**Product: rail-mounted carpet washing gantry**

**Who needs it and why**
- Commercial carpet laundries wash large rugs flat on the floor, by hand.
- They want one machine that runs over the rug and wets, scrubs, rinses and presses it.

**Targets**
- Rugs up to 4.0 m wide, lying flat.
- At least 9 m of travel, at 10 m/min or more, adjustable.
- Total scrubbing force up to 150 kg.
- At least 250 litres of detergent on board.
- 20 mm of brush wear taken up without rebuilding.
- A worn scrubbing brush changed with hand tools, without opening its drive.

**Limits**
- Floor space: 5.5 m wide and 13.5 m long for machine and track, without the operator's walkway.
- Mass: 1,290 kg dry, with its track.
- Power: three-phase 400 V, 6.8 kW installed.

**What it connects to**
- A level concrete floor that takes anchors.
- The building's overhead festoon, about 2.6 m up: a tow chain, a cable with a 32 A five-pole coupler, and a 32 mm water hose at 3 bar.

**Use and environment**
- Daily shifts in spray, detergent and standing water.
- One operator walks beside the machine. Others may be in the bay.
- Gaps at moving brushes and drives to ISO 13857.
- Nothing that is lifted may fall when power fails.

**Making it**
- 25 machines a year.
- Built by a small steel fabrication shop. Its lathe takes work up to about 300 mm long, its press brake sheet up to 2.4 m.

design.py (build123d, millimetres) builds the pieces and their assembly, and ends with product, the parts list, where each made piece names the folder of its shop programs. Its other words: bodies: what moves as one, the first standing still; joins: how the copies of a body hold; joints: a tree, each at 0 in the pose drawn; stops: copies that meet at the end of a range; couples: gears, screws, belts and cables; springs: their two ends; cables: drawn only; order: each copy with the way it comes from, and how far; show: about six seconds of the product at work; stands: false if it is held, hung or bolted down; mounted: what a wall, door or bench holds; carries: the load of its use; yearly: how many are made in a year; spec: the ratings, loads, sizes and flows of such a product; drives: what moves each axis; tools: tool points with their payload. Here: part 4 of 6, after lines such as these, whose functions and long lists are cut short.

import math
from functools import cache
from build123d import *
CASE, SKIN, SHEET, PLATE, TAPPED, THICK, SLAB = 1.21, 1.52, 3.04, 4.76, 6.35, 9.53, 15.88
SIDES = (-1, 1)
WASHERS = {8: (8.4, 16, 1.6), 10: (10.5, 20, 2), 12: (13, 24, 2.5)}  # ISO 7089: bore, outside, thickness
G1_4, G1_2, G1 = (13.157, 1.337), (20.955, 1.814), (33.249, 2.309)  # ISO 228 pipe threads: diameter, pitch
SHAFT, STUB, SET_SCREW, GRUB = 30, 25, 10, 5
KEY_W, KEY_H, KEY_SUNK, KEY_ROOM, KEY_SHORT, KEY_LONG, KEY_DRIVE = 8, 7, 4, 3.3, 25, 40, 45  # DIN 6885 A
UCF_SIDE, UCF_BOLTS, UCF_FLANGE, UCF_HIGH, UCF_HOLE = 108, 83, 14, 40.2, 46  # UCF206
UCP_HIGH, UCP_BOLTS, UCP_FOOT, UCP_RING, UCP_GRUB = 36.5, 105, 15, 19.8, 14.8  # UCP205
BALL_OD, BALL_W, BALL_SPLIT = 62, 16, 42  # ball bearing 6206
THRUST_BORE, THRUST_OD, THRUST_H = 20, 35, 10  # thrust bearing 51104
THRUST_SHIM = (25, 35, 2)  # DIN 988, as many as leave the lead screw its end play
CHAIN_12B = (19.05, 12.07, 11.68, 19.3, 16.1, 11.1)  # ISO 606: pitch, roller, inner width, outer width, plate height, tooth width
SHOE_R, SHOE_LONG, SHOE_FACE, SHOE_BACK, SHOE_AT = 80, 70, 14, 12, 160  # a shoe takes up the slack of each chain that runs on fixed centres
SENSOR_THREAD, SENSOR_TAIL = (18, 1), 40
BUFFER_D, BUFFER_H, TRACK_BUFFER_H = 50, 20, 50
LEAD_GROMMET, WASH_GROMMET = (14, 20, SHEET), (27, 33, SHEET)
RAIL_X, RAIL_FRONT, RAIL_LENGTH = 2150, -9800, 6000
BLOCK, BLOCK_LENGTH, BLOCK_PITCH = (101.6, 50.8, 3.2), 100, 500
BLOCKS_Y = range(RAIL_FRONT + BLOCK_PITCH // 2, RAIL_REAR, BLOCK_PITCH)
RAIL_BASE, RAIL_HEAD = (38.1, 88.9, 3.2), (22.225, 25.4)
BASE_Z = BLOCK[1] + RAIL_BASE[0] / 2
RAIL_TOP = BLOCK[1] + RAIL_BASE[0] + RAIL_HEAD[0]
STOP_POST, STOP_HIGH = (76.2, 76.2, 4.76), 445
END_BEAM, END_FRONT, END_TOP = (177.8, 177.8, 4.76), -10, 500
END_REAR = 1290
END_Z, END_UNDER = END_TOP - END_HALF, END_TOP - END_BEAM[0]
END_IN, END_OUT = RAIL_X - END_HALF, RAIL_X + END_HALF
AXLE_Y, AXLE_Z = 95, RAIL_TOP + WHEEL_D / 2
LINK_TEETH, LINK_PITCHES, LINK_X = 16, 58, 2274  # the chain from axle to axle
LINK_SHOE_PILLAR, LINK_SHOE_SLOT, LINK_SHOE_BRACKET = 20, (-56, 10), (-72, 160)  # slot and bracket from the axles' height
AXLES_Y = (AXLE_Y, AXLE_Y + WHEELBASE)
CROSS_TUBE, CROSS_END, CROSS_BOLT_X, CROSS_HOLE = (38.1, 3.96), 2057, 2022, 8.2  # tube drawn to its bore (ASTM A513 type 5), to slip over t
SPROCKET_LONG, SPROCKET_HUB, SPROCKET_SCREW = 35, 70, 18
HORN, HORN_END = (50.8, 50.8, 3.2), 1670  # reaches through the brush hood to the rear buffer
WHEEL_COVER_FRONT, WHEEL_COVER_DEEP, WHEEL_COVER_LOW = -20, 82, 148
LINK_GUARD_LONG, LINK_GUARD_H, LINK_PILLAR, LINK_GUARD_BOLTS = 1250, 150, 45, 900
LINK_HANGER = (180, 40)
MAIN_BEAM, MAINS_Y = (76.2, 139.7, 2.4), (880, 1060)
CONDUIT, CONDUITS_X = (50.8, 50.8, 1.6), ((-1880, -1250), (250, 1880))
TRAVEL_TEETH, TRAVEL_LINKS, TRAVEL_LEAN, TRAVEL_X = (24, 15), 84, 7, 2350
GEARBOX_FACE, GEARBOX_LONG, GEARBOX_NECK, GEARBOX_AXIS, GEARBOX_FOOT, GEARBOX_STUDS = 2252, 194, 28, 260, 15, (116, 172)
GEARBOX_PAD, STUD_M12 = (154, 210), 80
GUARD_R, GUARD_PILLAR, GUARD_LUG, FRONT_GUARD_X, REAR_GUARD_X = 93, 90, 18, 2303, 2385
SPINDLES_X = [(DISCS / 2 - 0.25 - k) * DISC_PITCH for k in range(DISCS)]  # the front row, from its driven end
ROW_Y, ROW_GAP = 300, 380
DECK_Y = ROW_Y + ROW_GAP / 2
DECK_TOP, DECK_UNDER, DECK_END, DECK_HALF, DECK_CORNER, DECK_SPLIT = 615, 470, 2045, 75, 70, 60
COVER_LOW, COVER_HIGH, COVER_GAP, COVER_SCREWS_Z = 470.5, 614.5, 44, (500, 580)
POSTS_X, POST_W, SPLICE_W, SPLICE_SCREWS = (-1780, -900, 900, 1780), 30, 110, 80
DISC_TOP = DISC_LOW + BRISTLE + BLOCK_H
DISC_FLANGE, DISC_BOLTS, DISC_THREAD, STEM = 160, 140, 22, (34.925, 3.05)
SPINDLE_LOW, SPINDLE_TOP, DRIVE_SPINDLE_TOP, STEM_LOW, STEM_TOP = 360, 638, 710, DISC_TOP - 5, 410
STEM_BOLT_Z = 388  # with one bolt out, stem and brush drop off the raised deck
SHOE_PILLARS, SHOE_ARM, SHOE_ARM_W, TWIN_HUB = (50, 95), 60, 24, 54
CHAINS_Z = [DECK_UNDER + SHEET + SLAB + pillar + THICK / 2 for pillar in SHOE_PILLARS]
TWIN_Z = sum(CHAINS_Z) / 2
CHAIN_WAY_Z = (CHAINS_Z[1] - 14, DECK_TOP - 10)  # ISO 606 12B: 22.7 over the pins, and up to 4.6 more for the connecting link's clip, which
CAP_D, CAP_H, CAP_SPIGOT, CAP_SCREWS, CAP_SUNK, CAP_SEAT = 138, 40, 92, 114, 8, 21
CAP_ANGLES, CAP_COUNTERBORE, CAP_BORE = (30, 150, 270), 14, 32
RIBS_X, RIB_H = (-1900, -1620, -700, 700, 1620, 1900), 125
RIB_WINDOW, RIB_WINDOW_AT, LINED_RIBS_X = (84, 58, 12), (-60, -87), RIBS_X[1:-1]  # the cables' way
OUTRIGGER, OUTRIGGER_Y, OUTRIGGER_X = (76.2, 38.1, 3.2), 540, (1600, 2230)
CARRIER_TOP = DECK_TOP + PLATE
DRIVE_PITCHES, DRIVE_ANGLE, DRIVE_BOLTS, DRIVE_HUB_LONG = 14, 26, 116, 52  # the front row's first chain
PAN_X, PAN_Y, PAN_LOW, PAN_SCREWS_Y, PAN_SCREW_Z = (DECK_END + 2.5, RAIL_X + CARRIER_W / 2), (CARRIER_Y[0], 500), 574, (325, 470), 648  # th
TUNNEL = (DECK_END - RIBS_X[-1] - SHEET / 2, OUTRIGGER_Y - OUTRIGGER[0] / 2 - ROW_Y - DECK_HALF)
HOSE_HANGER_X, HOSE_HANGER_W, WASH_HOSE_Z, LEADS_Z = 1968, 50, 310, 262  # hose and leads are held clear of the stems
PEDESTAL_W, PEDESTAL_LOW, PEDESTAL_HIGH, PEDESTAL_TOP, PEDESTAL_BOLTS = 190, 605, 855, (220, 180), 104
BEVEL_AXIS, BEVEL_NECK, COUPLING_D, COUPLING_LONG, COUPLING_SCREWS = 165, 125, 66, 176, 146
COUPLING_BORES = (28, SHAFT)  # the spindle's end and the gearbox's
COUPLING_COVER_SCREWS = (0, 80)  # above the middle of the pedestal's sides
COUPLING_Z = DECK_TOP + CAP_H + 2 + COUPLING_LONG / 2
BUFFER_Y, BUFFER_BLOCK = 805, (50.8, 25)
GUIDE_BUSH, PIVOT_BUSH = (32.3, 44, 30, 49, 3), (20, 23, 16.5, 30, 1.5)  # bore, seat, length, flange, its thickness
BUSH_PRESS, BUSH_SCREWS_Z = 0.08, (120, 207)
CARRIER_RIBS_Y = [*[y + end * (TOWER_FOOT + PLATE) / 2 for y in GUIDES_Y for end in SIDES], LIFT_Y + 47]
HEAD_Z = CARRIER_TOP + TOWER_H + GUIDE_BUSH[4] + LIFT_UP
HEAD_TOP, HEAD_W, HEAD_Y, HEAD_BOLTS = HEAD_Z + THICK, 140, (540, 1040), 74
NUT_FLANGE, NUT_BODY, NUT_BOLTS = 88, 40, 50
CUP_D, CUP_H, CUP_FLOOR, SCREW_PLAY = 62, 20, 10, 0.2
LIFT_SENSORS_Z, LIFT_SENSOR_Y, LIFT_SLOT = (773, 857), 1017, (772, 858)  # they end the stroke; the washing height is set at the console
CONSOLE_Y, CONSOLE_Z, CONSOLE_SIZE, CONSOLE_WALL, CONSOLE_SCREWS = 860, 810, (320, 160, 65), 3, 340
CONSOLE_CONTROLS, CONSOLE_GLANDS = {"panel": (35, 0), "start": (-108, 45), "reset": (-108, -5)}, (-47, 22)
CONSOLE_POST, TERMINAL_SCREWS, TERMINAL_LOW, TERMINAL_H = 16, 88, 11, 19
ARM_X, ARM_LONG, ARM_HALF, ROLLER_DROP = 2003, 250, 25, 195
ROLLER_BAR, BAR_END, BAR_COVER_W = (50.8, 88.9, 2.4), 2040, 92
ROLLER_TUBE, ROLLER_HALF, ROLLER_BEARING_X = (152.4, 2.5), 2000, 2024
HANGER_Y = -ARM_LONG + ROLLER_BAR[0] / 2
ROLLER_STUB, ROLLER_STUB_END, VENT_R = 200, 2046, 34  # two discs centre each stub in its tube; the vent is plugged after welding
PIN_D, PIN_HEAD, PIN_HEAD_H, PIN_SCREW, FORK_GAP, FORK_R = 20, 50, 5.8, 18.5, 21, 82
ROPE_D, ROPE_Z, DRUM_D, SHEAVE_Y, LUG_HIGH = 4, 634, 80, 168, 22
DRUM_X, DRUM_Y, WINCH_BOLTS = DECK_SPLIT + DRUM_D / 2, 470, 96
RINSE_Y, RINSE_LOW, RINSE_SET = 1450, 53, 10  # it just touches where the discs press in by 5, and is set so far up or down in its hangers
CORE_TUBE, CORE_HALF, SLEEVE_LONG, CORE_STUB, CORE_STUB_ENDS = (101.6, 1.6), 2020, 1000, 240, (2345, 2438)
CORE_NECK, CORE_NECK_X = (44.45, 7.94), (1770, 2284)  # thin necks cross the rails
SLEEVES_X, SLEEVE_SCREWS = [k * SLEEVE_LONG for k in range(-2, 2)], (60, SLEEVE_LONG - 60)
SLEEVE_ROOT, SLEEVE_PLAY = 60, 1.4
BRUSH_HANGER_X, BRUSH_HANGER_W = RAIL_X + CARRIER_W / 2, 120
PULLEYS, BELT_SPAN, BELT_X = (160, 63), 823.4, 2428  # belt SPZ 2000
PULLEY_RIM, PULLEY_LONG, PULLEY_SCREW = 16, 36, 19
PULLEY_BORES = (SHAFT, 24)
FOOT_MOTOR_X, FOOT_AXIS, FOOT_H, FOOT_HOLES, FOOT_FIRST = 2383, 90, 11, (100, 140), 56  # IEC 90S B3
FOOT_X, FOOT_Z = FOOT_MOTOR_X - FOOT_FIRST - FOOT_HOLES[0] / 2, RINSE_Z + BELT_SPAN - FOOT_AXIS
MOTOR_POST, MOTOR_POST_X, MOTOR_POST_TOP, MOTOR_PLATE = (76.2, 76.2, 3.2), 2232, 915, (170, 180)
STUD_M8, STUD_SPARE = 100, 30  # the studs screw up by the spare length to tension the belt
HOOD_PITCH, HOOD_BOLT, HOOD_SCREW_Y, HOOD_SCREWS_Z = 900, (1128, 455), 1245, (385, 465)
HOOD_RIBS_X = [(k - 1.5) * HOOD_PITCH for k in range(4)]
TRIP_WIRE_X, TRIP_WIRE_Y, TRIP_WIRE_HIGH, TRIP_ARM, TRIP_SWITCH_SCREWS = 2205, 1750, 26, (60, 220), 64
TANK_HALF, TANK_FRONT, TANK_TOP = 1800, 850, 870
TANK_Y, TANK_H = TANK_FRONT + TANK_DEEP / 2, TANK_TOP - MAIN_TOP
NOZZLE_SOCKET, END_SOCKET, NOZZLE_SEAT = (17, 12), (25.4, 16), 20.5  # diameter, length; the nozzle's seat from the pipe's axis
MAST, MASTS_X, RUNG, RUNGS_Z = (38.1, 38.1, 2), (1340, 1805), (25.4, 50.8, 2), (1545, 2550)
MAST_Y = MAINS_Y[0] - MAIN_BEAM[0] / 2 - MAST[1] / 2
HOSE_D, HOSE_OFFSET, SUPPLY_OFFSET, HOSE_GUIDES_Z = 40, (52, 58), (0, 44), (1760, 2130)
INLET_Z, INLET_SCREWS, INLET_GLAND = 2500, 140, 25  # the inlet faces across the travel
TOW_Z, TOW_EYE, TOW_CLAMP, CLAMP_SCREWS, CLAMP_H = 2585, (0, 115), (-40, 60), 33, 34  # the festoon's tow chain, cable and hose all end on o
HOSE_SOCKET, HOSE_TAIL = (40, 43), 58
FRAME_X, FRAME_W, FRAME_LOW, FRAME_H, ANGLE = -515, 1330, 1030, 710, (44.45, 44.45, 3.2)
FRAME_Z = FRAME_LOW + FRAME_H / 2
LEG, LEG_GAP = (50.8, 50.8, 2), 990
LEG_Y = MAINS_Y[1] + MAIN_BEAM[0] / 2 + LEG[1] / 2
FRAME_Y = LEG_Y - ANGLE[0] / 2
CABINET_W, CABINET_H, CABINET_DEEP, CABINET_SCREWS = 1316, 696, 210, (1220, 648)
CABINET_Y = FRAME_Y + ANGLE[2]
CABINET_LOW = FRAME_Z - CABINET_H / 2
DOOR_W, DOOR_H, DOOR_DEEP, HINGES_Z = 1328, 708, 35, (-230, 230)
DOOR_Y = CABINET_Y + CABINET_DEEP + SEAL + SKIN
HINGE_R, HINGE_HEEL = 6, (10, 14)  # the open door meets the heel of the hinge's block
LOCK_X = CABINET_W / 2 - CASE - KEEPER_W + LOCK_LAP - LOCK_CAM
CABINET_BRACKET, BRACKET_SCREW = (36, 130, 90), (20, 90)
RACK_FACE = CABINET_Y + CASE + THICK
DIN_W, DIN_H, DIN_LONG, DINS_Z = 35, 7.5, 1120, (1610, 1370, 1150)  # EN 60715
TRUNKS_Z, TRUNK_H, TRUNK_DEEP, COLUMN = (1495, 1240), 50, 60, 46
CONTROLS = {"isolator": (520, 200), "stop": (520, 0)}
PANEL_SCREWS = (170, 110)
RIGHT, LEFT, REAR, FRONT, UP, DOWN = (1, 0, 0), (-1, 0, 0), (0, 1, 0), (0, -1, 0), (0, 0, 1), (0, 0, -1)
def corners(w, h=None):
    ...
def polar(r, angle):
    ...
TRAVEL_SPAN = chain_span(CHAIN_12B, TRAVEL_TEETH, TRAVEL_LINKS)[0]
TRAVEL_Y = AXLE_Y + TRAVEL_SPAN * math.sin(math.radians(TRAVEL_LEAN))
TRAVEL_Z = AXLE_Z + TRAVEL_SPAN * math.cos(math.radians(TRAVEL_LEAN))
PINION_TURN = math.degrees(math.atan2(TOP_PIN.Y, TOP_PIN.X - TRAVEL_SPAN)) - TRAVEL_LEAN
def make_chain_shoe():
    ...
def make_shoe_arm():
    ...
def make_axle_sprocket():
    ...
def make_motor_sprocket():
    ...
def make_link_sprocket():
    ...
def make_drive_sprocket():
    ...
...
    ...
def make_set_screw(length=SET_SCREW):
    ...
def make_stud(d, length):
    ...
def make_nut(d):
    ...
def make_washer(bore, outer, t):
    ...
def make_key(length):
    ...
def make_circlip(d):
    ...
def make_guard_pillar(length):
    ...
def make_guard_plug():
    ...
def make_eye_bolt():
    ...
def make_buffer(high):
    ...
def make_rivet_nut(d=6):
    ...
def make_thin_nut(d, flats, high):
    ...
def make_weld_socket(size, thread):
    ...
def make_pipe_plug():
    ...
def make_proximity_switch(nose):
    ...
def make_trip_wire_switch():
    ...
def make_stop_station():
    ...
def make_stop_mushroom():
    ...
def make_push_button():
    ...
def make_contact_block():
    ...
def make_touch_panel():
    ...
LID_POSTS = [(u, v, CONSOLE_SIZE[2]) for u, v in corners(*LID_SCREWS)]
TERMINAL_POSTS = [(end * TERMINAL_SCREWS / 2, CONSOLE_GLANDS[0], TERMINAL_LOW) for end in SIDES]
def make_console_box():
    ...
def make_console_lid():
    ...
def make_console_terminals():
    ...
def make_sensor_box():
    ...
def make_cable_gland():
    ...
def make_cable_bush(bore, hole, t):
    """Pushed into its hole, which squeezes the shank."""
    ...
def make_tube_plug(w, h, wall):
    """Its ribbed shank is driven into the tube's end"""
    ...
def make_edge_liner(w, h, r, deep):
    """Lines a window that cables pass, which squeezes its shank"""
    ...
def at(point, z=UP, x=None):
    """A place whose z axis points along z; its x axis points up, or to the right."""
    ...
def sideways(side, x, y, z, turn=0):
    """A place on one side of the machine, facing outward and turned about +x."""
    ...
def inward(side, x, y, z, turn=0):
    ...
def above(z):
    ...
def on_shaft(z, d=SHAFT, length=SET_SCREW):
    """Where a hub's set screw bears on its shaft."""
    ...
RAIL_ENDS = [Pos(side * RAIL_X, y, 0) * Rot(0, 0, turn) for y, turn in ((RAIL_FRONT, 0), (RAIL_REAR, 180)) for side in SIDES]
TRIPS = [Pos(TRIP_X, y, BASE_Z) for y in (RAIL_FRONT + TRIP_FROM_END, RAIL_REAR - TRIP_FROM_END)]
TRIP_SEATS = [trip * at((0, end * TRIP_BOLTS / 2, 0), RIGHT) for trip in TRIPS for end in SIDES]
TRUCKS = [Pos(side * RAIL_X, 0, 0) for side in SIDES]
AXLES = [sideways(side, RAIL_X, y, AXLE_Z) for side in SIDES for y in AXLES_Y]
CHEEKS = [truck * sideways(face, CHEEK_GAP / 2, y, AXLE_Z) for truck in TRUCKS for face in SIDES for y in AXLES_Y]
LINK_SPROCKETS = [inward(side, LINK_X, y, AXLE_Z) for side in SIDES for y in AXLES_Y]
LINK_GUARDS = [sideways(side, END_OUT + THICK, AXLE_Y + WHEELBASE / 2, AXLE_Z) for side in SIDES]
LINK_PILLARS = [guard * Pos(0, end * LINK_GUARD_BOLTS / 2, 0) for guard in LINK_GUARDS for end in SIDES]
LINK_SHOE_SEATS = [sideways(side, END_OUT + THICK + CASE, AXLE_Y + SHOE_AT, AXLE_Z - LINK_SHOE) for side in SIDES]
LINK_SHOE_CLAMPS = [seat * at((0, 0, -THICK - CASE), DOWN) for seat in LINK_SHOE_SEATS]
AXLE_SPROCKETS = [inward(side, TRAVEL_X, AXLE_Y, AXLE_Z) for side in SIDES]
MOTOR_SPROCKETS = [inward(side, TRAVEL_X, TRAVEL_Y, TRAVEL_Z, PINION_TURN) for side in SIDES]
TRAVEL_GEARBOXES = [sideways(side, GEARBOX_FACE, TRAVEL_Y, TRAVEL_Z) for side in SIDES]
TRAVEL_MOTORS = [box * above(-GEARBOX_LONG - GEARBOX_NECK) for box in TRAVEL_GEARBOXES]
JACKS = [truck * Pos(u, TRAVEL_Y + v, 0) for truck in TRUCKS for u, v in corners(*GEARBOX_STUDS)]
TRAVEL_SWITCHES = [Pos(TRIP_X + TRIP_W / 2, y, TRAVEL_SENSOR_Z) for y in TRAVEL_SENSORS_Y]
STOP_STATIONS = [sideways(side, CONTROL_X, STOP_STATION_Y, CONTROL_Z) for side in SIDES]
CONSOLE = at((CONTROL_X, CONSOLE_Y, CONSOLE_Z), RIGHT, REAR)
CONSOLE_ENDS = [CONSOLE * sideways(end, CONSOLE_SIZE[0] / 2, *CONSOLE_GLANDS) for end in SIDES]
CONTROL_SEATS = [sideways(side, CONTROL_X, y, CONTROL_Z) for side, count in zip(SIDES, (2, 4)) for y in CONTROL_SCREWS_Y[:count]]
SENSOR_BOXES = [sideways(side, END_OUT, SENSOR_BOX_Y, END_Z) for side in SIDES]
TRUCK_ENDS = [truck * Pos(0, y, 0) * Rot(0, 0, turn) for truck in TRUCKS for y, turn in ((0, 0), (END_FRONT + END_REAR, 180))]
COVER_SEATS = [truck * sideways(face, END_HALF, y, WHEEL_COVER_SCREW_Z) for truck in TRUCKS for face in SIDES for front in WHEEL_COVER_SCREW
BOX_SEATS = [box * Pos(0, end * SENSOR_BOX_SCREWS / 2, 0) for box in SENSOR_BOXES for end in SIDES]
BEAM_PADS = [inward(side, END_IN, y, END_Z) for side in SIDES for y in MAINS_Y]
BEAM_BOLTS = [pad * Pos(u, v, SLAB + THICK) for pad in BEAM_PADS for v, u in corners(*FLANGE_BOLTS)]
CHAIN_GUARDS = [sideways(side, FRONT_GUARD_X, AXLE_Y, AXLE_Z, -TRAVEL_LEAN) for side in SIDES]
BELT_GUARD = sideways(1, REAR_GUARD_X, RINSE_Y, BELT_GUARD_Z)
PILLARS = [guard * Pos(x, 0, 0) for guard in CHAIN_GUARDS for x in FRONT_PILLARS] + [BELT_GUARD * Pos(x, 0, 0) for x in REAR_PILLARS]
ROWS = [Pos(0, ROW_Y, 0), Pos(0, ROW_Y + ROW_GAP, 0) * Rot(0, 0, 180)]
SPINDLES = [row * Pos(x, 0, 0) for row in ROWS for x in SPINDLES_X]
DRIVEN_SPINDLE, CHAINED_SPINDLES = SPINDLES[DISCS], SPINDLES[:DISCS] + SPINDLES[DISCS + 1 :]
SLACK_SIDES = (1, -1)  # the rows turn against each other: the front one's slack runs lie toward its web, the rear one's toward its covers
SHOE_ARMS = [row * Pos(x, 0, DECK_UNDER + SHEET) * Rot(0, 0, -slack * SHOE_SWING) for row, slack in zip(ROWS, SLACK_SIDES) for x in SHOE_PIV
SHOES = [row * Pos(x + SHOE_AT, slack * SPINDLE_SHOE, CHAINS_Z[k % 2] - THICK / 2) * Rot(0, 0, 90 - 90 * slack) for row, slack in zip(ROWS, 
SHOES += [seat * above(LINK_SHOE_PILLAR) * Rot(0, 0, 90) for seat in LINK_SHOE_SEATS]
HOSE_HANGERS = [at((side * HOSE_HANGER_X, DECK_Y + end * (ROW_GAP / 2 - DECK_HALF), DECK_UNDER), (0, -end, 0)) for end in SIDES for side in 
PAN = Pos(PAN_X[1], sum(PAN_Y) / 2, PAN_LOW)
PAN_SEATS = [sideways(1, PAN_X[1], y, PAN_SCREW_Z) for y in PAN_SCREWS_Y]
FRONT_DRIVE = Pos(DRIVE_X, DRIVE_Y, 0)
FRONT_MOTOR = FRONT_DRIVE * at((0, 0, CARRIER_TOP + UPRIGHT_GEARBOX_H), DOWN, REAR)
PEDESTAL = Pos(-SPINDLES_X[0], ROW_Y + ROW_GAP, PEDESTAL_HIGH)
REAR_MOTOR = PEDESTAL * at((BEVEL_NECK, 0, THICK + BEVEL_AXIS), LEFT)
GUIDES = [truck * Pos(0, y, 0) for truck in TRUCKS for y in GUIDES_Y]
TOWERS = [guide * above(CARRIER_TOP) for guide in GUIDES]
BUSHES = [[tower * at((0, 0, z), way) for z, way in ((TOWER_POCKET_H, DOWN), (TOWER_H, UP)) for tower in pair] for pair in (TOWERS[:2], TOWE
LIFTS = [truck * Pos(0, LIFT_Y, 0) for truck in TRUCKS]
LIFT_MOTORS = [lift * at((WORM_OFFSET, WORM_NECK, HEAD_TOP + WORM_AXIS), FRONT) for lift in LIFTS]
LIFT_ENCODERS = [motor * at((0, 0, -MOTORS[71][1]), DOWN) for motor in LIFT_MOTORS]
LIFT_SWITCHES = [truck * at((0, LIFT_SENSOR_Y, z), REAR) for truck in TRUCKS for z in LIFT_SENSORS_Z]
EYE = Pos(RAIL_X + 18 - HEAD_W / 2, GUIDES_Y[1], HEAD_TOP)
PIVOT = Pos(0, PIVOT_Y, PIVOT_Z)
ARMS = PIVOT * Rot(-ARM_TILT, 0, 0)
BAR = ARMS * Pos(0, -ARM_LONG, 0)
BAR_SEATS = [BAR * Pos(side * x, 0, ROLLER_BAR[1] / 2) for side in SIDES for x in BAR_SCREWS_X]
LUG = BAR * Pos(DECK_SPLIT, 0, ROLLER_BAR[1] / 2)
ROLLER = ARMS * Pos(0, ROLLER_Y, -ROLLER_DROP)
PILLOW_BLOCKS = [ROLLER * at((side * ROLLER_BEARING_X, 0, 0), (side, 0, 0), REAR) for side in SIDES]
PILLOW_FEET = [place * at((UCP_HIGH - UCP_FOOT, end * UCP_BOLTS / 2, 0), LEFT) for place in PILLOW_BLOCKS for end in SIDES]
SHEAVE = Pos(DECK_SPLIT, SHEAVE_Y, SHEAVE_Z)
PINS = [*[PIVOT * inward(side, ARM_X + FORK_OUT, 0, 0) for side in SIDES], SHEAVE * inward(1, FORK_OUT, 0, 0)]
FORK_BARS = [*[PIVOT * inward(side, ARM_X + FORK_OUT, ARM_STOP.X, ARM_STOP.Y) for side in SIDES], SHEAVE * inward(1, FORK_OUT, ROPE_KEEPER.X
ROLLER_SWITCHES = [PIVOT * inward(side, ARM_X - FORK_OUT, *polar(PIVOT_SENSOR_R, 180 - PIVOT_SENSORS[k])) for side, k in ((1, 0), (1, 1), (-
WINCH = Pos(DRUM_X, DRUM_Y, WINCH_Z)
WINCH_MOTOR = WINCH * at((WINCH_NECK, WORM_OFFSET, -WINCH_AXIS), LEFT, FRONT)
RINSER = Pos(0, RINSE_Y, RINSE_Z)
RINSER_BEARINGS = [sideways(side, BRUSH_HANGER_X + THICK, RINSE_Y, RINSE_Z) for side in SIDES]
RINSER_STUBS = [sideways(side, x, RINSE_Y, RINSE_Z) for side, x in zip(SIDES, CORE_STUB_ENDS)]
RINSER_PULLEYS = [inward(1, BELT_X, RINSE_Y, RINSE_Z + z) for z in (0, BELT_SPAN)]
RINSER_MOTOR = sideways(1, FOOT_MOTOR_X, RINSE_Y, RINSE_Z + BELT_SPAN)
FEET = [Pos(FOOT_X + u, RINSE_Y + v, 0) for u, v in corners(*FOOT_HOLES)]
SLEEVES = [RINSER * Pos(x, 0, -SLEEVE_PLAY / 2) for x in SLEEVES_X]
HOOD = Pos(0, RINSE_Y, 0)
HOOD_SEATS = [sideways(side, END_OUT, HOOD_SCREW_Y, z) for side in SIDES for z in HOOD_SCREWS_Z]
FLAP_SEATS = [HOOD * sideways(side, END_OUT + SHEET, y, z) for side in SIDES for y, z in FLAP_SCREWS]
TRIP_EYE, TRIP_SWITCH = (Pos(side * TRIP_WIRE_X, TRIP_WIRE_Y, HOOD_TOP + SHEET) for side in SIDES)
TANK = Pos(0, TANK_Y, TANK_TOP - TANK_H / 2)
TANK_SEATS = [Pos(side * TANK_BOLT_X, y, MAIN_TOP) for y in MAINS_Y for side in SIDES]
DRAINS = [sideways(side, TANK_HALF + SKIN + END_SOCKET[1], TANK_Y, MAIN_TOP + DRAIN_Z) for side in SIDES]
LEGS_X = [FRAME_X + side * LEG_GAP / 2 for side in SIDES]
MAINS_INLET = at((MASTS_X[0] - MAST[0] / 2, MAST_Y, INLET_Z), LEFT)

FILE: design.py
INLET_SEATS = [MAINS_INLET * Pos(end * INLET_SCREWS / 2, 0, 0) for end in SIDES]
TOW = Pos(MASTS_X[0], MAST_Y, TOW_Z)
WATER_INLET = TOW * at((*HOSE_OFFSET, (TAPPED - HOSE_SOCKET[1]) / 2), DOWN)
FRAME, CABINET, DOOR = (Pos(FRAME_X, y, FRAME_Z) for y in (FRAME_Y, CABINET_Y, DOOR_Y))
BRACKETS = [Pos(x - BRACKET_SCREW[0], LEG_Y + LEG[1] / 2, CABINET_LOW) for x in LEGS_X]
CABINET_SEATS = [CABINET * at((u, CASE, v), REAR) for u, v in corners(*CABINET_SCREWS)] + [bracket * Pos(*BRACKET_SCREW, CASE) for bracket in BRACKETS]
HINGES = [DOOR * Pos(DOOR_W / 2 + HINGE_R, -DOOR_DEEP, z) for z in HINGES_Z]
LOCKS = [DOOR * at((-LOCK_X, 0, z), REAR, LEFT) for z in HINGES_Z]
EARTHS = [  # on bridge, deck, cabinet and door
    at((LEGS_X[1], LEG_Y + LEG[1] / 2, 920), REAR, LEFT),
    at((-600, 640, DECK_TOP)),
    CABINET * at((7.5 * COLUMN, CASE, -313), REAR, RIGHT),
    DOOR * at((450, -SKIN, -100), FRONT, RIGHT),
]


def on_door(control):
    u, v = CONTROLS[control]
    return DOOR * at((u, 0, v), REAR, LEFT)


def behind_door(control):
    return on_door(control) * at((0, 0, -SKIN), DOWN)


def on_console(control):
    return CONSOLE * Pos(*CONSOLE_CONTROLS[control], CONSOLE_SIZE[2] + CONSOLE_WALL)


def in_console(control):
    return on_console(control) * at((0, 0, -CONSOLE_WALL), DOWN)


def on_rail(row, column):
    return Pos(FRAME_X + column * COLUMN, RACK_FACE, DINS_Z[row])


if __name__ == "__main__":
    assembly = Compound(children=[
        *[Pos(side * RAIL_X, y, BLOCK[1] / 2) * Rot(0, 0, 90 - 90 * side) * make_rail_block() for half in (BLOCKS_Y[:12], BLOCKS_Y[12:]) for side in SIDES for y in half],  # Rail block
        *[end * above(BASE_Z) * make_rail_base() for end in RAIL_ENDS],  # Rail base
        *[end * above(RAIL_TOP - RAIL_HEAD[0] / 2) * make_rail_head() for end in RAIL_ENDS],  # Rail head
        *[end * Pos(0, -STOP_POST[1] / 2, 0) * make_stop_post() for end in RAIL_ENDS],  # Stop post
        *[end * Pos(0, -STOP_POST[1] / 2, STOP_HIGH) * make_tube_plug(*STOP_POST) for end in RAIL_ENDS],  # Post end cap
        *[end * at((0, 0, END_Z), REAR) * make_buffer(TRACK_BUFFER_H) for end in RAIL_ENDS],  # Track buffer
        *[end * at((0, -STOP_POST[2], END_Z), FRONT) * make_nut(10) for end in RAIL_ENDS],  # Buffer nut
        *[trip * make_switch_trip() for trip in TRIPS],  # Switch trip
        *[seat * make_rivet_nut() for seat in TRIP_SEATS],  # Trip rivet nut
        *[seat * above(SHEET) * make_button_screw(16) for seat in TRIP_SEATS],  # Trip screw

        TRUCKS[0] * above(END_Z) * make_left_end_beam(),  # Left end beam-1
        TRUCKS[1] * above(END_Z) * make_right_end_beam(),  # Right end beam-1
        *[truck * at((0, y, END_Z), way) * make_beam_cap() for truck in TRUCKS for y, way in ((END_FRONT, FRONT), (END_REAR, REAR))],  # Beam cap
        *[truck * Pos(0, END_REAR + PLATE, END_Z) * make_buffer_horn() for truck in TRUCKS],  # Buffer horn
        *[truck * at((0, HORN_END, END_Z), FRONT) * make_horn_plate() for truck in TRUCKS],  # Horn plate
        *[cheek * make_wheel_cheek() for cheek in CHEEKS],  # Wheel cheek
        *[pad * make_beam_pad() for pad in BEAM_PADS],  # Beam pad
        *[truck * Pos(0, TRAVEL_Y, END_TOP) * make_gearbox_pad() for truck in TRUCKS],  # Gearbox pad
        *[guard * Pos(END_Z - AXLE_Z, 0, END_OUT - FRONT_GUARD_X) * make_guard_stub() for guard in CHAIN_GUARDS],  # Guard stub
        *[guard * make_guard_spine() for guard in CHAIN_GUARDS],  # Guard spine
        *[switch * make_travel_switch_bracket() for switch in TRAVEL_SWITCHES],  # Travel switch bracket
        *[switch * make_proximity_switch(25) for switch in TRAVEL_SWITCHES],  # Travel sensor
        *[axle * make_floating_wheel() for axle in AXLES[:2]],  # Floating wheel
        *[axle * make_wheel() for axle in AXLES[2:]],  # Wheel
        *[axle * make_front_axle() for axle in AXLES[::2]],  # Front axle
        *[axle * make_rear_axle() for axle in AXLES[1::2]],  # Rear axle
        *[axle * make_key(KEY_LONG) for axle in AXLES],  # Wheel key
        *[axle * above(z + 0.05) * make_circlip(SHAFT) for z in WHEEL_CLIPS for axle in AXLES],  # Wheel circlip
        *[cheek * above(THICK) * make_flange_unit() for cheek in CHEEKS],  # Axle bearing
        *[cheek * above(THICK) * Rot(0, 0, -90) * make_flange_unit_ring() for cheek in CHEEKS],  # Axle bearing ring
        *[cheek * Rot(0, 0, -90) * on_shaft(THICK + UCF_HIGH - GRUB, SHAFT, GRUB) * make_set_screw(GRUB) for cheek in CHEEKS],  # Axle grub screw
        *[cheek * Pos(u, v, THICK + UCF_FLANGE) * make_bolt(10, 25) for cheek in CHEEKS for u, v in corners(UCF_BOLTS)],  # Axle bearing bolt
        *[axle * above(REAR_KEYS[1][0]) * make_key(KEY_SHORT) for axle in AXLES],  # Link key
        *[place * make_link_sprocket() for place in LINK_SPROCKETS],  # Link sprocket
        *[place * on_shaft(SPROCKET_SCREW) * make_set_screw() for place in LINK_SPROCKETS],  # Link set screw
        *[sideways(1, side * LINK_X, AXLE_Y, AXLE_Z, -90) * Rot(180, 0, 0) * make_link_chain() for side in SIDES],  # Link chain
        *[place * Pos((LINK_HANGER[0] - LINK_HANGER[1]) / 2, 0, -THICK) * make_link_guard_hanger() for place in LINK_PILLARS],  # Link guard hanger
        *[place * make_link_guard_back() for place in LINK_GUARDS],  # Link guard back
        *[sideways(side, END_OUT, AXLE_Y + SHOE_AT, AXLE_Z) * make_link_shoe_bracket() for side in SIDES],  # Link shoe bracket
        *[seat * make_thin_nut(8, 13, LINK_SHOE_PILLAR) for seat in LINK_SHOE_SEATS],  # Link shoe pillar
        *[clamp * make_washer(*WASHERS[8]) for clamp in LINK_SHOE_CLAMPS],  # Link shoe washer
        *[clamp * above(WASHERS[8][2]) * make_bolt(8, 20) for clamp in LINK_SHOE_CLAMPS],  # Link shoe bolt
        *[place * above(CASE) * make_guard_pillar(LINK_PILLAR) for place in LINK_PILLARS],  # Link guard pillar
        *[place * above(CASE + LINK_PILLAR) * Rot(0, 0, turn) * make_link_guard() for place, turn in zip(LINK_GUARDS, (180, 0))],  # Link guard
        *[place * above(2 * CASE + LINK_PILLAR) * make_bolt(8, 16) for place in LINK_PILLARS],  # Link guard bolt
        *[end * Pos(0, WHEEL_COVER_FRONT, WHEEL_COVER_LOW) * make_wheel_cover() for end in TRUCK_ENDS],  # Wheel cover
        *[seat * make_rivet_nut() for seat in COVER_SEATS],  # Cover rivet nut
        *[seat * above(SKIN) * make_button_screw(16) for seat in COVER_SEATS],  # Wheel cover screw
        *[place * make_sensor_box() for place in SENSOR_BOXES],  # Distribution box
        *[seat * make_rivet_nut() for seat in BOX_SEATS],  # Box rivet nut
        *[seat * above(4) * make_button_screw(16) for seat in BOX_SEATS],  # Box screw

        Pos(0, MAINS_Y[0], END_Z) * make_front_main_beam(),  # Front main beam-1
        Pos(0, MAINS_Y[1], END_Z) * make_rear_main_beam(),  # Rear main beam-1
        *[pad * above(SLAB) * make_beam_flange() for pad in BEAM_PADS],  # Beam flange
        *[place * make_washer(*WASHERS[12]) for place in BEAM_BOLTS],  # Beam washer
        *[place * above(WASHERS[12][2]) * make_bolt(12, 25) for place in BEAM_BOLTS],  # Beam bolt
        Pos(CONDUITS_X[0][0], LEG_Y, END_Z) * make_left_conduit(),  # Left conduit-1
        Pos(CONDUITS_X[1][0], LEG_Y, END_Z) * make_right_conduit(),  # Right conduit-1
        *[at((x, LEG_Y, END_Z), way) * make_edge_liner(*[size - 2 * CONDUIT[2] for size in CONDUIT[:2]], CONDUIT[2], 12) for ends in CONDUITS_X for x, way in zip(ends, (LEFT, RIGHT))],  # Conduit grommet
        Pos(0, AXLES_Y[1], AXLE_Z) * make_cross_shaft(),  # Cross shaft-1
        *[Pos(side * CROSS_BOLT_X, AXLES_Y[1], AXLE_Z + CROSS_TUBE[0] / 2) * make_bolt(8, 50) for side in SIDES],  # Cross bolt
        *[at((side * CROSS_BOLT_X, AXLES_Y[1], AXLE_Z - CROSS_TUBE[0] / 2), DOWN) * make_nut(8) for side in SIDES],  # Cross nut

        *[jack * above(END_TOP + 1 + STUD_M12) * make_stud(12, STUD_M12) for jack in JACKS],  # Gearbox stud
        *[jack * at((0, 0, TRAVEL_Z - GEARBOX_AXIS + z), way) * make_nut(12) for z, way in ((0, DOWN), (GEARBOX_FOOT, UP)) for jack in JACKS],  # Gearbox nut
        *[place * make_travel_gearbox() for place in TRAVEL_GEARBOXES],  # Travel gearbox
        *[place * make_brake_motor() for place in TRAVEL_MOTORS],  # Travel motor
        *[sideways(side, GEARBOX_FACE, TRAVEL_Y, TRAVEL_Z, PINION_TURN) * make_travel_output() for side in SIDES],  # Travel output
        *[place * make_motor_sprocket() for place in MOTOR_SPROCKETS],  # Motor sprocket
        *[axle * above(FRONT_KEYS[2][0]) * make_key(KEY_SHORT) for axle in AXLES[::2]],  # Travel key
        *[place * make_axle_sprocket() for place in AXLE_SPROCKETS],  # Axle sprocket
        *[place * on_shaft(SPROCKET_SCREW) * make_set_screw() for place in AXLE_SPROCKETS + MOTOR_SPROCKETS],  # Travel set screw
        *[sideways(1, side * TRAVEL_X, AXLE_Y, AXLE_Z, -TRAVEL_LEAN) * make_travel_chain() for side in SIDES],  # Travel chain
        *[guard * make_chain_guard_back() for guard in CHAIN_GUARDS],  # Chain guard back
        *[guard * above(SKIN + GUARD_PILLAR) * make_chain_guard_face() for guard in CHAIN_GUARDS],  # Chain guard face
        *[guard * Pos(TRAVEL_SPAN / 2, 0, 0) * Rot(0, 0, turn) * make_chain_guard_rim() for guard in CHAIN_GUARDS for turn in (0, 180)],  # Chain guard rim
        *[pillar * above(SKIN) * make_guard_pillar(GUARD_PILLAR) for pillar in PILLARS],  # Guard pillar
        *[pillar * above(2 * SKIN + GUARD_PILLAR) * make_bolt(8, 16) for pillar in PILLARS],  # Guard bolt

        *[row * above(DECK_UNDER) * make_long_deck_beam() for row in ROWS],  # Long deck beam
        *[row * above(DECK_UNDER) * make_short_deck_beam() for row in ROWS],  # Short deck beam
        *[row * Pos(x, -DECK_HALF, DECK_UNDER) * make_cover_post() for row in ROWS for x in POSTS_X],  # Cover post
        *[row * Pos(DECK_SPLIT, -DECK_HALF, DECK_UNDER) * make_splice_post() for row in ROWS],  # Splice post
        *[row * Pos(side * ARM_X, 0, DECK_UNDER) * make_deck_gusset() for row in ROWS for side in SIDES],  # Deck gusset
        *[Pos(x, DECK_Y, DECK_TOP) * make_deck_rib() for x in RIBS_X],  # Deck rib
        *[at((x + SHEET / 2, DECK_Y, DECK_TOP), RIGHT, REAR) * Pos(*RIB_WINDOW_AT) * make_edge_liner(*RIB_WINDOW, 6) for x in LINED_RIBS_X],  # Rib grommet
        *[Pos(side * sum(OUTRIGGER_X) / 2, OUTRIGGER_Y, DECK_TOP - OUTRIGGER[1] / 2) * make_outrigger() for side in SIDES],  # Outrigger
        *[at((side * x, OUTRIGGER_Y, DECK_TOP - OUTRIGGER[1] / 2), (side * end, 0, 0), REAR) * make_tube_plug(*OUTRIGGER) for side in SIDES for x, end in zip(OUTRIGGER_X[::side], SIDES[::side])],  # Outrigger end cap
        TRUCKS[0] * above(DECK_TOP) * make_left_carrier(),  # Left carrier-1
        TRUCKS[1] * above(DECK_TOP) * make_right_carrier(),  # Right carrier-1
        *[truck * Pos(0, y, CARRIER_TOP) * make_carrier_rib() for truck in TRUCKS for y in CARRIER_RIBS_Y],  # Carrier rib
        *[truck * at((0, BUFFER_Y, DECK_TOP), DOWN) * make_buffer_block() for truck in TRUCKS],  # Buffer block
        *[place * make_hose_hanger() for place in HOSE_HANGERS],  # Hose hanger
        *[place * Pos(LEADS_Z - DECK_UNDER, 0, 0) * make_cable_bush(*LEAD_GROMMET) for place in HOSE_HANGERS],  # Lead grommet
        *[place * Pos(WASH_HOSE_Z - DECK_UNDER, 0, 0) * make_cable_bush(*WASH_GROMMET) for place in HOSE_HANGERS[1::2]],  # Wash hose grommet
        *[row * above(COVER_LOW) * make_long_chain_cover() for row in ROWS],  # Long chain cover
        *[row * above(COVER_LOW) * make_short_chain_cover() for row in ROWS],  # Short chain cover
        *[row * at((x, -DECK_HALF - SKIN, z), FRONT) * make_button_screw() for row in ROWS for side in SIDES for x in cover_screws_x(side) for z in COVER_SCREWS_Z],  # Chain cover screw

        *[axis * above(DECK_UNDER + SHEET) * make_bearing_pad() for axis in SPINDLES],  # Bearing pad
        *[axis * above(DECK_TOP - SHEET - TAPPED) * make_cap_ring() for axis in SPINDLES],  # Cap ring
        *[axis * at((0, 0, DECK_UNDER), DOWN) * make_flange_unit() for axis in SPINDLES],  # Spindle bearing
        *[axis * at((0, 0, DECK_UNDER), DOWN, LEFT) * make_flange_unit_ring() for axis in SPINDLES],  # Spindle bearing ring
        *[axis * on_shaft(DECK_UNDER - UCF_HIGH + GRUB, SHAFT, GRUB) * make_set_screw(GRUB) for axis in SPINDLES],  # Spindle grub screw
        *[axis * at((u, v, DECK_UNDER - UCF_FLANGE), DOWN) * make_bolt(10, 30) for axis in SPINDLES for u, v in corners(UCF_BOLTS)],  # Spindle bearing bolt
        *[axis * above(SPINDLE_LOW) * make_spindle() for axis in CHAINED_SPINDLES],  # Spindle
        DRIVEN_SPINDLE * above(SPINDLE_LOW) * make_drive_spindle(),  # Drive spindle-1
        DRIVEN_SPINDLE * above(SPINDLE_LOW) * make_spindle_foot(),  # Spindle foot-1
        *[axis * above(STEM_LOW) * make_spindle_stem() for axis in SPINDLES],  # Spindle stem
        *[axis * above(DISC_TOP) * make_spindle_flange() for axis in SPINDLES],  # Spindle flange
        *[axis * at((0, -STEM[0] / 2, STEM_BOLT_Z), FRONT) * make_bolt(8, 45) for axis in SPINDLES],  # Stem bolt
        *[axis * at((0, STEM[0] / 2, STEM_BOLT_Z), REAR) * make_nut(8) for axis in SPINDLES],  # Stem nut
        *[axis * above(DECK_UNDER - UCF_HIGH - 10) * make_splash_ring() for axis in SPINDLES],  # Splash ring
        *[axis * above(TWIN_Z) * make_key(KEY_LONG) for axis in SPINDLES],  # Spindle key
        *[axis * above(TWIN_Z) * make_spindle_sprocket() for axis in SPINDLES],  # Spindle sprocket
        *[axis * on_shaft(TWIN_Z) * make_set_screw() for axis in SPINDLES],  # Spindle set screw
        *[axis * above(CHAINS_Z[1] + CHAIN_12B[5] / 2) * make_thrust_sleeve() for axis in SPINDLES],  # Thrust sleeve
        *[axis * above(DECK_TOP + CAP_SEAT - BALL_W) * make_top_bearing_outer() for axis in SPINDLES],  # Top bearing outer ring
        *[axis * above(DECK_TOP + CAP_SEAT - BALL_W) * make_top_bearing_inner() for axis in SPINDLES],  # Top bearing inner ring
        *[axis * above(DECK_TOP) * make_bearing_cap() for axis in CHAINED_SPINDLES],  # Bearing cap
        DRIVEN_SPINDLE * above(DECK_TOP) * make_open_bearing_cap(),  # Open bearing cap-1
        *[axis * Pos(*polar(CAP_SCREWS / 2, a), DECK_TOP + CAP_H - CAP_SUNK) * make_cap_screw(8, 40) for axis in SPINDLES for a in CAP_ANGLES],  # Cap screw
        *[axis * above(DISC_TOP) * make_brush_block() for axis in SPINDLES],  # Brush block
        *[axis * above(DISC_TOP) * make_brush_bristles() for axis in SPINDLES],  # Brush bristles
        *[axis * Pos(*polar(DISC_BOLTS / 2, a), DISC_TOP + PLATE) * make_bolt(8, 25) for axis in SPINDLES for a in range(0, 360, 90)],  # Brush bolt
        *[row * Pos(x, 0, CHAINS_Z[k % 2]) * Rot(90 - 90 * slack, 0, 0) * make_spindle_chain() for row, slack in zip(ROWS, SLACK_SIDES) for k, x in enumerate(SPINDLES_X[1:])],  # Spindle chain
        *[arm * make_shoe_arm() for arm in SHOE_ARMS],  # Shoe arm
        *[arm * at((0, 0, -SHEET), DOWN) * make_bolt(10, 20) for arm in SHOE_ARMS],  # Shoe arm bolt
        *[arm * Pos(-SHOE_ARM, 0, SLAB) * make_guard_pillar(SHOE_PILLARS[0]) for arm in SHOE_ARMS[::2]],  # Short shoe pillar
        *[arm * Pos(-SHOE_ARM, 0, SLAB) * make_guard_pillar(SHOE_PILLARS[1]) for arm in SHOE_ARMS[1::2]],  # Long shoe pillar
        *[shoe * make_chain_shoe() for shoe in SHOES],  # Chain shoe
        *[shoe * above(THICK) * make_washer(*WASHERS[8]) for shoe in SHOES],  # Shoe washer
        *[shoe * above(THICK + WASHERS[8][2]) * make_bolt(8, 20) for shoe in SHOES],  # Shoe bolt

        FRONT_DRIVE * above(CARRIER_TOP) * make_front_row_gearbox(),  # Front row gearbox-1
        FRONT_MOTOR * make_brush_motor(),  # Front row motor-1
        FRONT_DRIVE * above(CARRIER_TOP) * make_front_row_output(),  # Front row output-1
        *[FRONT_DRIVE * at((u, v, DECK_TOP), DOWN) * make_washer(*WASHERS[10]) for u, v in corners(DRIVE_BOLTS)],  # Front row washer
        *[FRONT_DRIVE * at((u, v, DECK_TOP - WASHERS[10][2]), DOWN) * make_bolt(10, 20) for u, v in corners(DRIVE_BOLTS)],  # Front row bolt
        FRONT_DRIVE * above(CHAINS_Z[1]) * make_drive_sprocket(),  # Drive sprocket-1
        FRONT_DRIVE * on_shaft(CHAINS_Z[1] + SPROCKET_SCREW) * make_set_screw(),  # Drive set screw-1
        SPINDLES[0] * above(CHAINS_Z[1]) * Rot(0, 0, DRIVE_ANGLE) * make_drive_chain(),  # Drive chain-1
        *[Pos(x - TUNNEL[0] / 2, ROW_Y + DECK_HALF + TUNNEL[1] / 2, z) * make_chain_tunnel_plate() for x, z in ((DECK_END, PAN_LOW - SKIN), (DECK_END - SHEET, CHAIN_WAY_Z[1]))],  # Chain tunnel plate
        PAN * make_drive_chain_pan(),  # Drive chain pan-1
        PAN * make_pan_end(),  # Pan end-1
        *[seat * make_rivet_nut() for seat in PAN_SEATS],  # Pan rivet nut
        *[seat * above(SHEET) * make_button_screw(16) for seat in PAN_SEATS],  # Pan screw
        PEDESTAL * at((0, -DECK_HALF, (PEDESTAL_LOW - PEDESTAL_HIGH) / 2), FRONT, RIGHT) * make_pedestal_front(),  # Pedestal front-1
        *[PEDESTAL * inward(side, PEDESTAL_W / 2, -5, (DECK_TOP - PEDESTAL_HIGH) / 2) * make_pedestal_side() for side in SIDES],  # Pedestal side
        PEDESTAL * make_pedestal_top(),  # Pedestal top-1
        PEDESTAL * above(THICK) * make_rear_row_gearbox(),  # Rear row gearbox-1
        REAR_MOTOR * make_brush_motor(),  # Rear row motor-1
        DRIVEN_SPINDLE * above(PEDESTAL_HIGH + THICK) * make_rear_row_output(),  # Rear row output-1
        *[PEDESTAL * at((u, v, 0), DOWN) * make_bolt(10, 25) for u, v in corners(PEDESTAL_BOLTS)],  # Rear row bolt
        DRIVEN_SPINDLE * Pos((COUPLING_BORES[0] - SHAFT) / 2, 0, SPINDLE_LOW + SPINDLE_KEYS[1][0]) * make_key(KEY_DRIVE),  # Coupling key-1

        DRIVEN_SPINDLE * above(COUPLING_Z) * make_jaw_coupling(),  # Jaw coupling-1
        *[DRIVEN_SPINDLE * on_shaft(COUPLING_Z + end * COUPLING_SCREWS / 2, d) * make_set_screw() for end, d in zip(SIDES, COUPLING_BORES)],  # Coupling set screw
        PEDESTAL * above((DECK_TOP - PEDESTAL_HIGH) / 2) * make_coupling_cover(),  # Coupling cover-1
        *[PEDESTAL * sideways(side, PEDESTAL_W / 2 + SKIN, -5, (DECK_TOP - PEDESTAL_HIGH) / 2 + z) * make_button_screw() for side in SIDES for z in COUPLING_COVER_SCREWS],  # Coupling cover screw

        *[guide * above(HEAD_Z - GUIDE_LONG) * make_guide_post() for guide in GUIDES],  # Guide post
        *[guide * at((0, 0, z), way) * make_bolt(12, 30) for z, way in ((END_UNDER, DOWN), (HEAD_TOP, UP)) for guide in GUIDES],  # Guide post bolt
        *[guide * above(END_TOP) * make_spring_seat() for guide in GUIDES[::2]],  # Spring seat
        *[guide * above(END_TOP) * make_deck_spring() for guide in GUIDES[::2]],  # Deck spring
        *[tower * make_guide_tower() for tower in TOWERS],  # Guide tower
        *[tower * on_shaft(z, GUIDE_BUSH[1] + BUSH_PRESS, 6) * make_set_screw(6) for tower in TOWERS for z in BUSH_SCREWS_Z],  # Bush set screw
        *[place * make_guide_bush() for place in BUSHES[0]],  # Guide bush
        *[place * make_floating_bush() for place in BUSHES[1]],  # Floating bush
        *[truck * Pos(0, BUFFER_Y, END_TOP) * make_rivet_nut(10) for truck in TRUCKS],  # Buffer rivet nut
        *[truck * Pos(0, BUFFER_Y, END_TOP) * make_buffer(BUFFER_H) for truck in TRUCKS],  # Deck buffer
        *[lift * above(END_TOP) * make_thrust_cup() for lift in LIFTS],  # Thrust cup
        *[lift * above(END_TOP + CUP_FLOOR) * make_washer(*THRUST_SHIM) for lift in LIFTS],  # Thrust shim
        *[lift * above(SCREW_Z - THRUST_H) * make_thrust_housing_washer() for lift in LIFTS],  # Thrust bearing
        *[lift * above(SCREW_Z - 3) * make_thrust_shaft_washer() for lift in LIFTS],  # Thrust bearing ring
        *[lift * above(SCREW_Z) * make_lift_screw() for lift in LIFTS],  # Lead screw
        *[lift * above(DECK_TOP) * make_lift_nut() for lift in LIFTS],  # Lead nut
        *[lift * Pos(u, v, CARRIER_TOP) * make_washer(*WASHERS[8]) for lift in LIFTS for u, v in corners(NUT_BOLTS)],  # Lead nut washer
        *[lift * Pos(u, v, CARRIER_TOP + WASHERS[8][2]) * make_bolt(8, 20) for lift in LIFTS for u, v in corners(NUT_BOLTS)],  # Lead nut bolt
        *[lift * above(HEAD_Z) * make_lift_head() for lift in LIFTS],  # Lift head
        *[lift * Pos(-side * (HEAD_W + PLATE) / 2, 0, HEAD_TOP) * make_head_rib() for side, lift in zip(SIDES, LIFTS)],  # Head rib
        *[lift * Pos(side * (HEAD_W + TAPPED) / 2, 0, HEAD_TOP) * make_control_plate() for side, lift in zip(SIDES, LIFTS)],  # Control plate
        *[lift * above(HEAD_TOP) * make_lift_gearbox() for lift in LIFTS],  # Lift gearbox
        *[place * make_small_motor() for place in LIFT_MOTORS],  # Lift motor
        *[place * make_lift_encoder() for place in LIFT_ENCODERS],  # Lift encoder
        *[lift * above(HEAD_TOP) * make_lift_output() for lift in LIFTS],  # Lift output
        *[lift * at((u, v, HEAD_Z), DOWN) * make_bolt(8, 20) for lift in LIFTS for u, v in corners(HEAD_BOLTS)],  # Lift gearbox bolt
        *[truck * Pos(0, LIFT_SENSOR_Y, HEAD_Z) * make_lift_switch_bracket() for truck in TRUCKS],  # Lift switch bracket
        *[place * make_proximity_switch(25) for place in LIFT_SWITCHES],  # Lift sensor
        *[place * at((0, 0, -PLATE), DOWN) * make_thin_nut(SENSOR_THREAD[0], 24, 4) for place in LIFT_SWITCHES + TRAVEL_SWITCHES],  # Sensor nut
        EYE * make_eye_bolt(),  # Eye bolt-1
        EYE * at((0, 0, -THICK), DOWN) * make_thin_nut(12, 18, 6),  # Eye nut-1

        *[place * make_stop_station() for place in STOP_STATIONS],  # Stop station
        *[place * above(53) * make_stop_mushroom() for place in STOP_STATIONS],  # Stop mushroom
        CONSOLE * make_console_box(),  # Console box-1
        CONSOLE * Pos(0, CONSOLE_GLANDS[0], TERMINAL_LOW) * make_console_terminals(),  # Console terminals-1
        *[CONSOLE * Pos(post) * above(TERMINAL_H) * make_cap_screw(4, 25) for post in TERMINAL_POSTS],  # Strip screw
        CONSOLE * above(CONSOLE_SIZE[2]) * make_console_lid(),  # Console lid-1
        *[CONSOLE * Pos(post) * above(CONSOLE_WALL) * make_cap_screw(4, 12) for post in LID_POSTS],  # Lid screw
        *[end * make_cable_gland() for end in CONSOLE_ENDS],  # Console gland
        *[end * at((0, 0, -CONSOLE_WALL), DOWN) * make_thin_nut(20, 26, 6) for end in CONSOLE_ENDS],  # Console gland nut
        *[on_console(name) * make_push_button() for name in ("start", "reset")],  # Push button
        *[in_console(name) * make_contact_block() for name in ("start", "reset")],  # Button contacts
        on_console("panel") * make_touch_panel(),  # Touch panel-1
        *[in_console("panel") * Pos(u, v, 0) * make_button_screw(16) for u, v in corners(*PANEL_SCREWS)],  # Panel screw
        *[seat * above(4) * make_button_screw() for seat in CONTROL_SEATS],  # Control screw

        *[PIVOT * Pos(side * ARM_X + face * (FORK_GAP + TAPPED) / 2, 0, 0) * make_pivot_fork() for side in SIDES for face in SIDES],  # Pivot fork
        *[place * make_fork_bar() for place in FORK_BARS],  # Fork bar
        *[ARMS * Pos(side * ARM_X, 0, 0) * make_roller_arm() for side in SIDES],  # Roller arm
        *[PIVOT * sideways(side, ARM_X + SLAB / 2, 0, 0) * make_pivot_bush() for side in SIDES],  # Pivot bush
        *[pin * make_pivot_pin() for pin in PINS],  # Pivot pin
        *[pin * above(PIN_GRIP + 0.05) * make_circlip(PIN_D) for pin in PINS],  # Pin circlip
        *[pin * at((-PIN_SCREW, 0, -PIN_HEAD_H), DOWN) * make_button_screw(12) for pin in PINS],  # Pin screw
        *[ARMS * Pos(side * ARM_X, HANGER_Y + THICK / 2, 0) * Rot(0, 0, 90 - 90 * side) * make_roller_hanger() for side in SIDES],  # Roller hanger
        BAR * make_roller_bar(),  # Roller bar-1
        *[BAR * sideways(side, BAR_END, 0, 0) * make_bar_end_plate() for side in SIDES],  # Bar end plate
        *[BAR * Pos(side * sum(BAR_SCREWS_X) / 2, 0, 0) * make_bar_end_cover() for side in SIDES],  # Bar end cover
        *[seat * make_rivet_nut() for seat in BAR_SEATS],  # Bar rivet nut
        *[seat * above(SKIN) * make_button_screw(16) for seat in BAR_SEATS],  # Bar cover screw
        LUG * make_rope_lug(),  # Rope lug-1
        ROLLER * make_roller_tube(),  # Roller tube-1
        *[ROLLER * inward(side, x, 0, 0) * make_roller_disc() for side in SIDES for x in (ROLLER_STUB_END - ROLLER_STUB + 2 * TAPPED, ROLLER_HALF)],  # Roller disc
        *[ROLLER * sideways(side, ROLLER_STUB_END, 0, 0) * make_roller_stub() for side in SIDES],  # Roller stub
        *[place * make_pillow_block() for place in PILLOW_BLOCKS],  # Roller bearing
        *[place * make_pillow_block_ring() for place in PILLOW_BLOCKS],  # Roller bearing ring
        *[place * Rot(0, 0, -90) * on_shaft(UCP_GRUB, STUB, GRUB) * make_set_screw(GRUB) for place in PILLOW_BLOCKS],  # Roller grub screw
        *[foot * make_washer(*WASHERS[10]) for foot in PILLOW_FEET],  # Roller bearing washer
        *[foot * above(WASHERS[10][2]) * make_bolt(10, 30) for foot in PILLOW_FEET],  # Roller bearing bolt
        *[place * make_proximity_switch(6.5) for place in ROLLER_SWITCHES],  # Roller sensor
        *[SHEAVE * Pos(face * (FORK_GAP + TAPPED) / 2, 0, 0) * make_sheave_cheek() for face in SIDES],  # Sheave cheek
        SHEAVE * Rot(0, 90, 0) * make_rope_sheave(),  # Rope sheave-1
        WINCH * make_winch_shelf(),  # Winch shelf-1
        WINCH * make_winch_gearbox(),  # Winch gearbox-1
        WINCH_MOTOR * make_winch_motor(),  # Winch motor-1
        WINCH * make_winch_output(),  # Winch output-1
        *[WINCH * Pos(u, v, PLATE) * make_bolt(8, 20) for u, v in corners(WINCH_BOLTS)],  # Winch bolt
        Pos(DRUM_X, DRUM_Y, ROPE_Z) * make_rope_drum(),  # Rope drum-1
        Pos(DRUM_X, DRUM_Y, 0) * on_shaft(ROPE_Z, STUB) * make_set_screw(),  # Drum set screw-1
        Pos(DRUM_X, DRUM_Y, ROPE_Z) * make_drum_shroud(),  # Drum shroud-1

        *[RINSER * Pos(side * (BRUSH_HANGER_X + THICK / 2), 0, 0) * make_brush_hanger() for side in SIDES],  # Brush hanger
        RINSER * make_brush_core(),  # Brush core-1
        *[RINSER * inward(side, x, 0, 0) * make_core_disc() for side in SIDES for x in (CORE_NECK_X[0] + 2 * THICK, CORE_HALF)],  # Core disc
        *[RINSER * sideways(side, CORE_NECK_X[0], 0, 0) * make_core_neck() for side in SIDES],  # Core neck
        *[place * make_core_stub() for place in RINSER_STUBS],  # Core stub
        *[tube * sideways(side, half, 0, VENT_R) * make_set_screw(6) for tube, half in ((ROLLER, ROLLER_HALF), (RINSER, CORE_HALF)) for side in SIDES],  # Vent screw
        *[sleeve * make_brush_sleeve() for sleeve in SLEEVES],  # Brush sleeve
        *[sleeve * Pos(x, 0, SLEEVE_ROOT) * make_tapping_screw() for sleeve in SLEEVES for x in SLEEVE_SCREWS],  # Sleeve screw
        *[place * make_flange_unit() for place in RINSER_BEARINGS],  # Core bearing
        *[place * make_flange_unit_ring() for place in RINSER_BEARINGS],  # Core bearing ring
        *[place * on_shaft(UCF_HIGH - GRUB, SHAFT, GRUB) * make_set_screw(GRUB) for place in RINSER_BEARINGS],  # Core grub screw
        *[place * Pos(u, v, UCF_FLANGE) * make_bolt(10, 40) for place in RINSER_BEARINGS for u, v in corners(UCF_BOLTS)],  # Core bearing bolt
        *[place * at((u, v, -THICK), DOWN) * make_washer(*WASHERS[10]) for place in RINSER_BEARINGS for u, v in corners(UCF_BOLTS)],  # Core bearing washer
        *[place * at((u, v, -THICK - WASHERS[10][2]), DOWN) * make_nut(10) for place in RINSER_BEARINGS for u, v in corners(UCF_BOLTS)],  # Core bearing nut
        RINSER_STUBS[1] * above(CORE_KEYS[0][0]) * make_key(KEY_SHORT),  # Pulley key-1
        RINSER_PULLEYS[0] * make_brush_pulley(),  # Brush pulley-1
        RINSER_PULLEYS[1] * make_motor_pulley(),  # Motor pulley-1
        *[place * on_shaft(PULLEY_SCREW, d) * make_set_screw() for place, d in zip(RINSER_PULLEYS, PULLEY_BORES)],  # Pulley set screw
        RINSER_PULLEYS[0] * make_v_belt(),  # V-belt-1
        Pos(MOTOR_POST_X, RINSE_Y, CARRIER_TOP) * make_motor_post(),  # Motor post-1
        Pos(FOOT_X, RINSE_Y, MOTOR_POST_TOP) * make_motor_plate(),  # Motor plate-1
        *[foot * above(MOTOR_POST_TOP + STUD_M8 - STUD_SPARE) * make_stud(8, STUD_M8) for foot in FEET],  # Motor stud
        *[foot * at((0, 0, FOOT_Z + z), way) * make_nut(8) for z, way in ((0, DOWN), (FOOT_H, UP)) for foot in FEET],  # Motor nut
        RINSER_MOTOR * make_rinsing_motor(),  # Rinsing motor-1
        RINSER_MOTOR * make_rinsing_motor_shaft(),  # Rinsing motor shaft-1
        PILLARS[4] * above(BRUSH_HANGER_X + THICK - REAR_GUARD_X) * make_lower_guard_stay(),  # Lower guard stay-1
        PILLARS[5] * above(MOTOR_POST_X - MOTOR_POST[0] / 2 - REAR_GUARD_X) * make_upper_guard_stay(),  # Upper guard stay-1
        BELT_GUARD * make_belt_guard_back(),  # Belt guard back-1
        BELT_GUARD * above(SKIN + GUARD_PILLAR) * make_belt_guard_face(),  # Belt guard face-1
        *[BELT_GUARD * Pos(BELT_SPAN / 2, 0, 0) * Rot(0, 0, turn) * make_belt_guard_rim() for turn in (0, 180)],  # Belt guard rim
        BELT_GUARD * Pos(RINSE_SET, 0, 2 * SKIN + GUARD_PILLAR) * make_guard_plug(),  # Guard plug-1

        HOOD * make_left_brush_hood(),  # Left brush hood-1
        *[HOOD * Pos(x, 0, 0) * make_middle_brush_hood() for x in HOOD_RIBS_X[:-1]],  # Middle brush hood
        HOOD * make_right_brush_hood(),  # Right brush hood-1
        *[HOOD * Pos(x, 0, 0) * make_hood_rib() for x in HOOD_RIBS_X],  # Hood rib
        *[HOOD * Pos(side * (END_OUT + SHEET / 2), 0, 0) * make_hood_end() for side in SIDES],  # Hood end
        *[Pos(x - SHEET / 2, *HOOD_BOLT) * make_hood_tab() for x in HOOD_RIBS_X],  # Hood tab
        *[at((x + SHEET / 2, *HOOD_BOLT), RIGHT) * make_bolt(8, 16) for x in HOOD_RIBS_X],  # Hood bolt
        *[seat * make_rivet_nut() for seat in HOOD_SEATS],  # Hood rivet nut
        *[seat * above(SHEET) * make_button_screw(16) for seat in HOOD_SEATS],  # Hood screw
        *[HOOD * Pos(side * (END_OUT + 1.5 * SHEET), 0, 0) * make_hood_flap() for side in SIDES],  # Hood flap
        *[seat * make_rivet_nut() for seat in FLAP_SEATS],  # Flap rivet nut
        *[seat * above(SHEET) * make_button_screw(16) for seat in FLAP_SEATS],  # Flap screw
        *[place * above(-SHEET) * make_trip_wire_arm() for place in (TRIP_EYE, TRIP_SWITCH)],  # Trip wire arm
        TRIP_EYE * Rot(0, 0, 90) * make_eye_bolt(),  # Eye bolt-2
        TRIP_EYE * at((0, 0, -SHEET), DOWN) * make_thin_nut(12, 18, 6),  # Eye nut-2
        TRIP_SWITCH * make_trip_wire_switch(),  # Trip wire switch-1
        *[TRIP_SWITCH * Pos(0, end * TRIP_SWITCH_SCREWS / 2, 4) * make_button_screw(16) for end in SIDES],  # Trip switch screw
        *[TRIP_SWITCH * at((0, end * TRIP_SWITCH_SCREWS / 2, -SHEET), DOWN) * make_nut(6) for end in SIDES],  # Trip switch nut

        *[TANK * Rot(turn, 0, 0) * make_short_tank_shell() for turn in (180, 0)],  # Short tank shell
        TANK * Rot(180, 0, 0) * make_long_tank_shell(),  # Long tank shell-1
        TANK * make_filler_shell(),  # Filler shell-1
        *[TANK * Rot(0, 0, turn) * Pos(TANK_HALF, 0, -TANK_H / 2) * make_tank_end() for turn in (180, 0)],  # Tank end
        *[seat * make_rivet_nut() for seat in TANK_SEATS],  # Tank rivet nut
        *[seat * above(SKIN) * make_button_screw(16) for seat in TANK_SEATS],  # Tank screw
        *[drain * make_weld_socket(END_SOCKET, G1_2) for drain in DRAINS],  # Drain coupling
        *[drain * make_pipe_plug() for drain in DRAINS],  # Drain plug
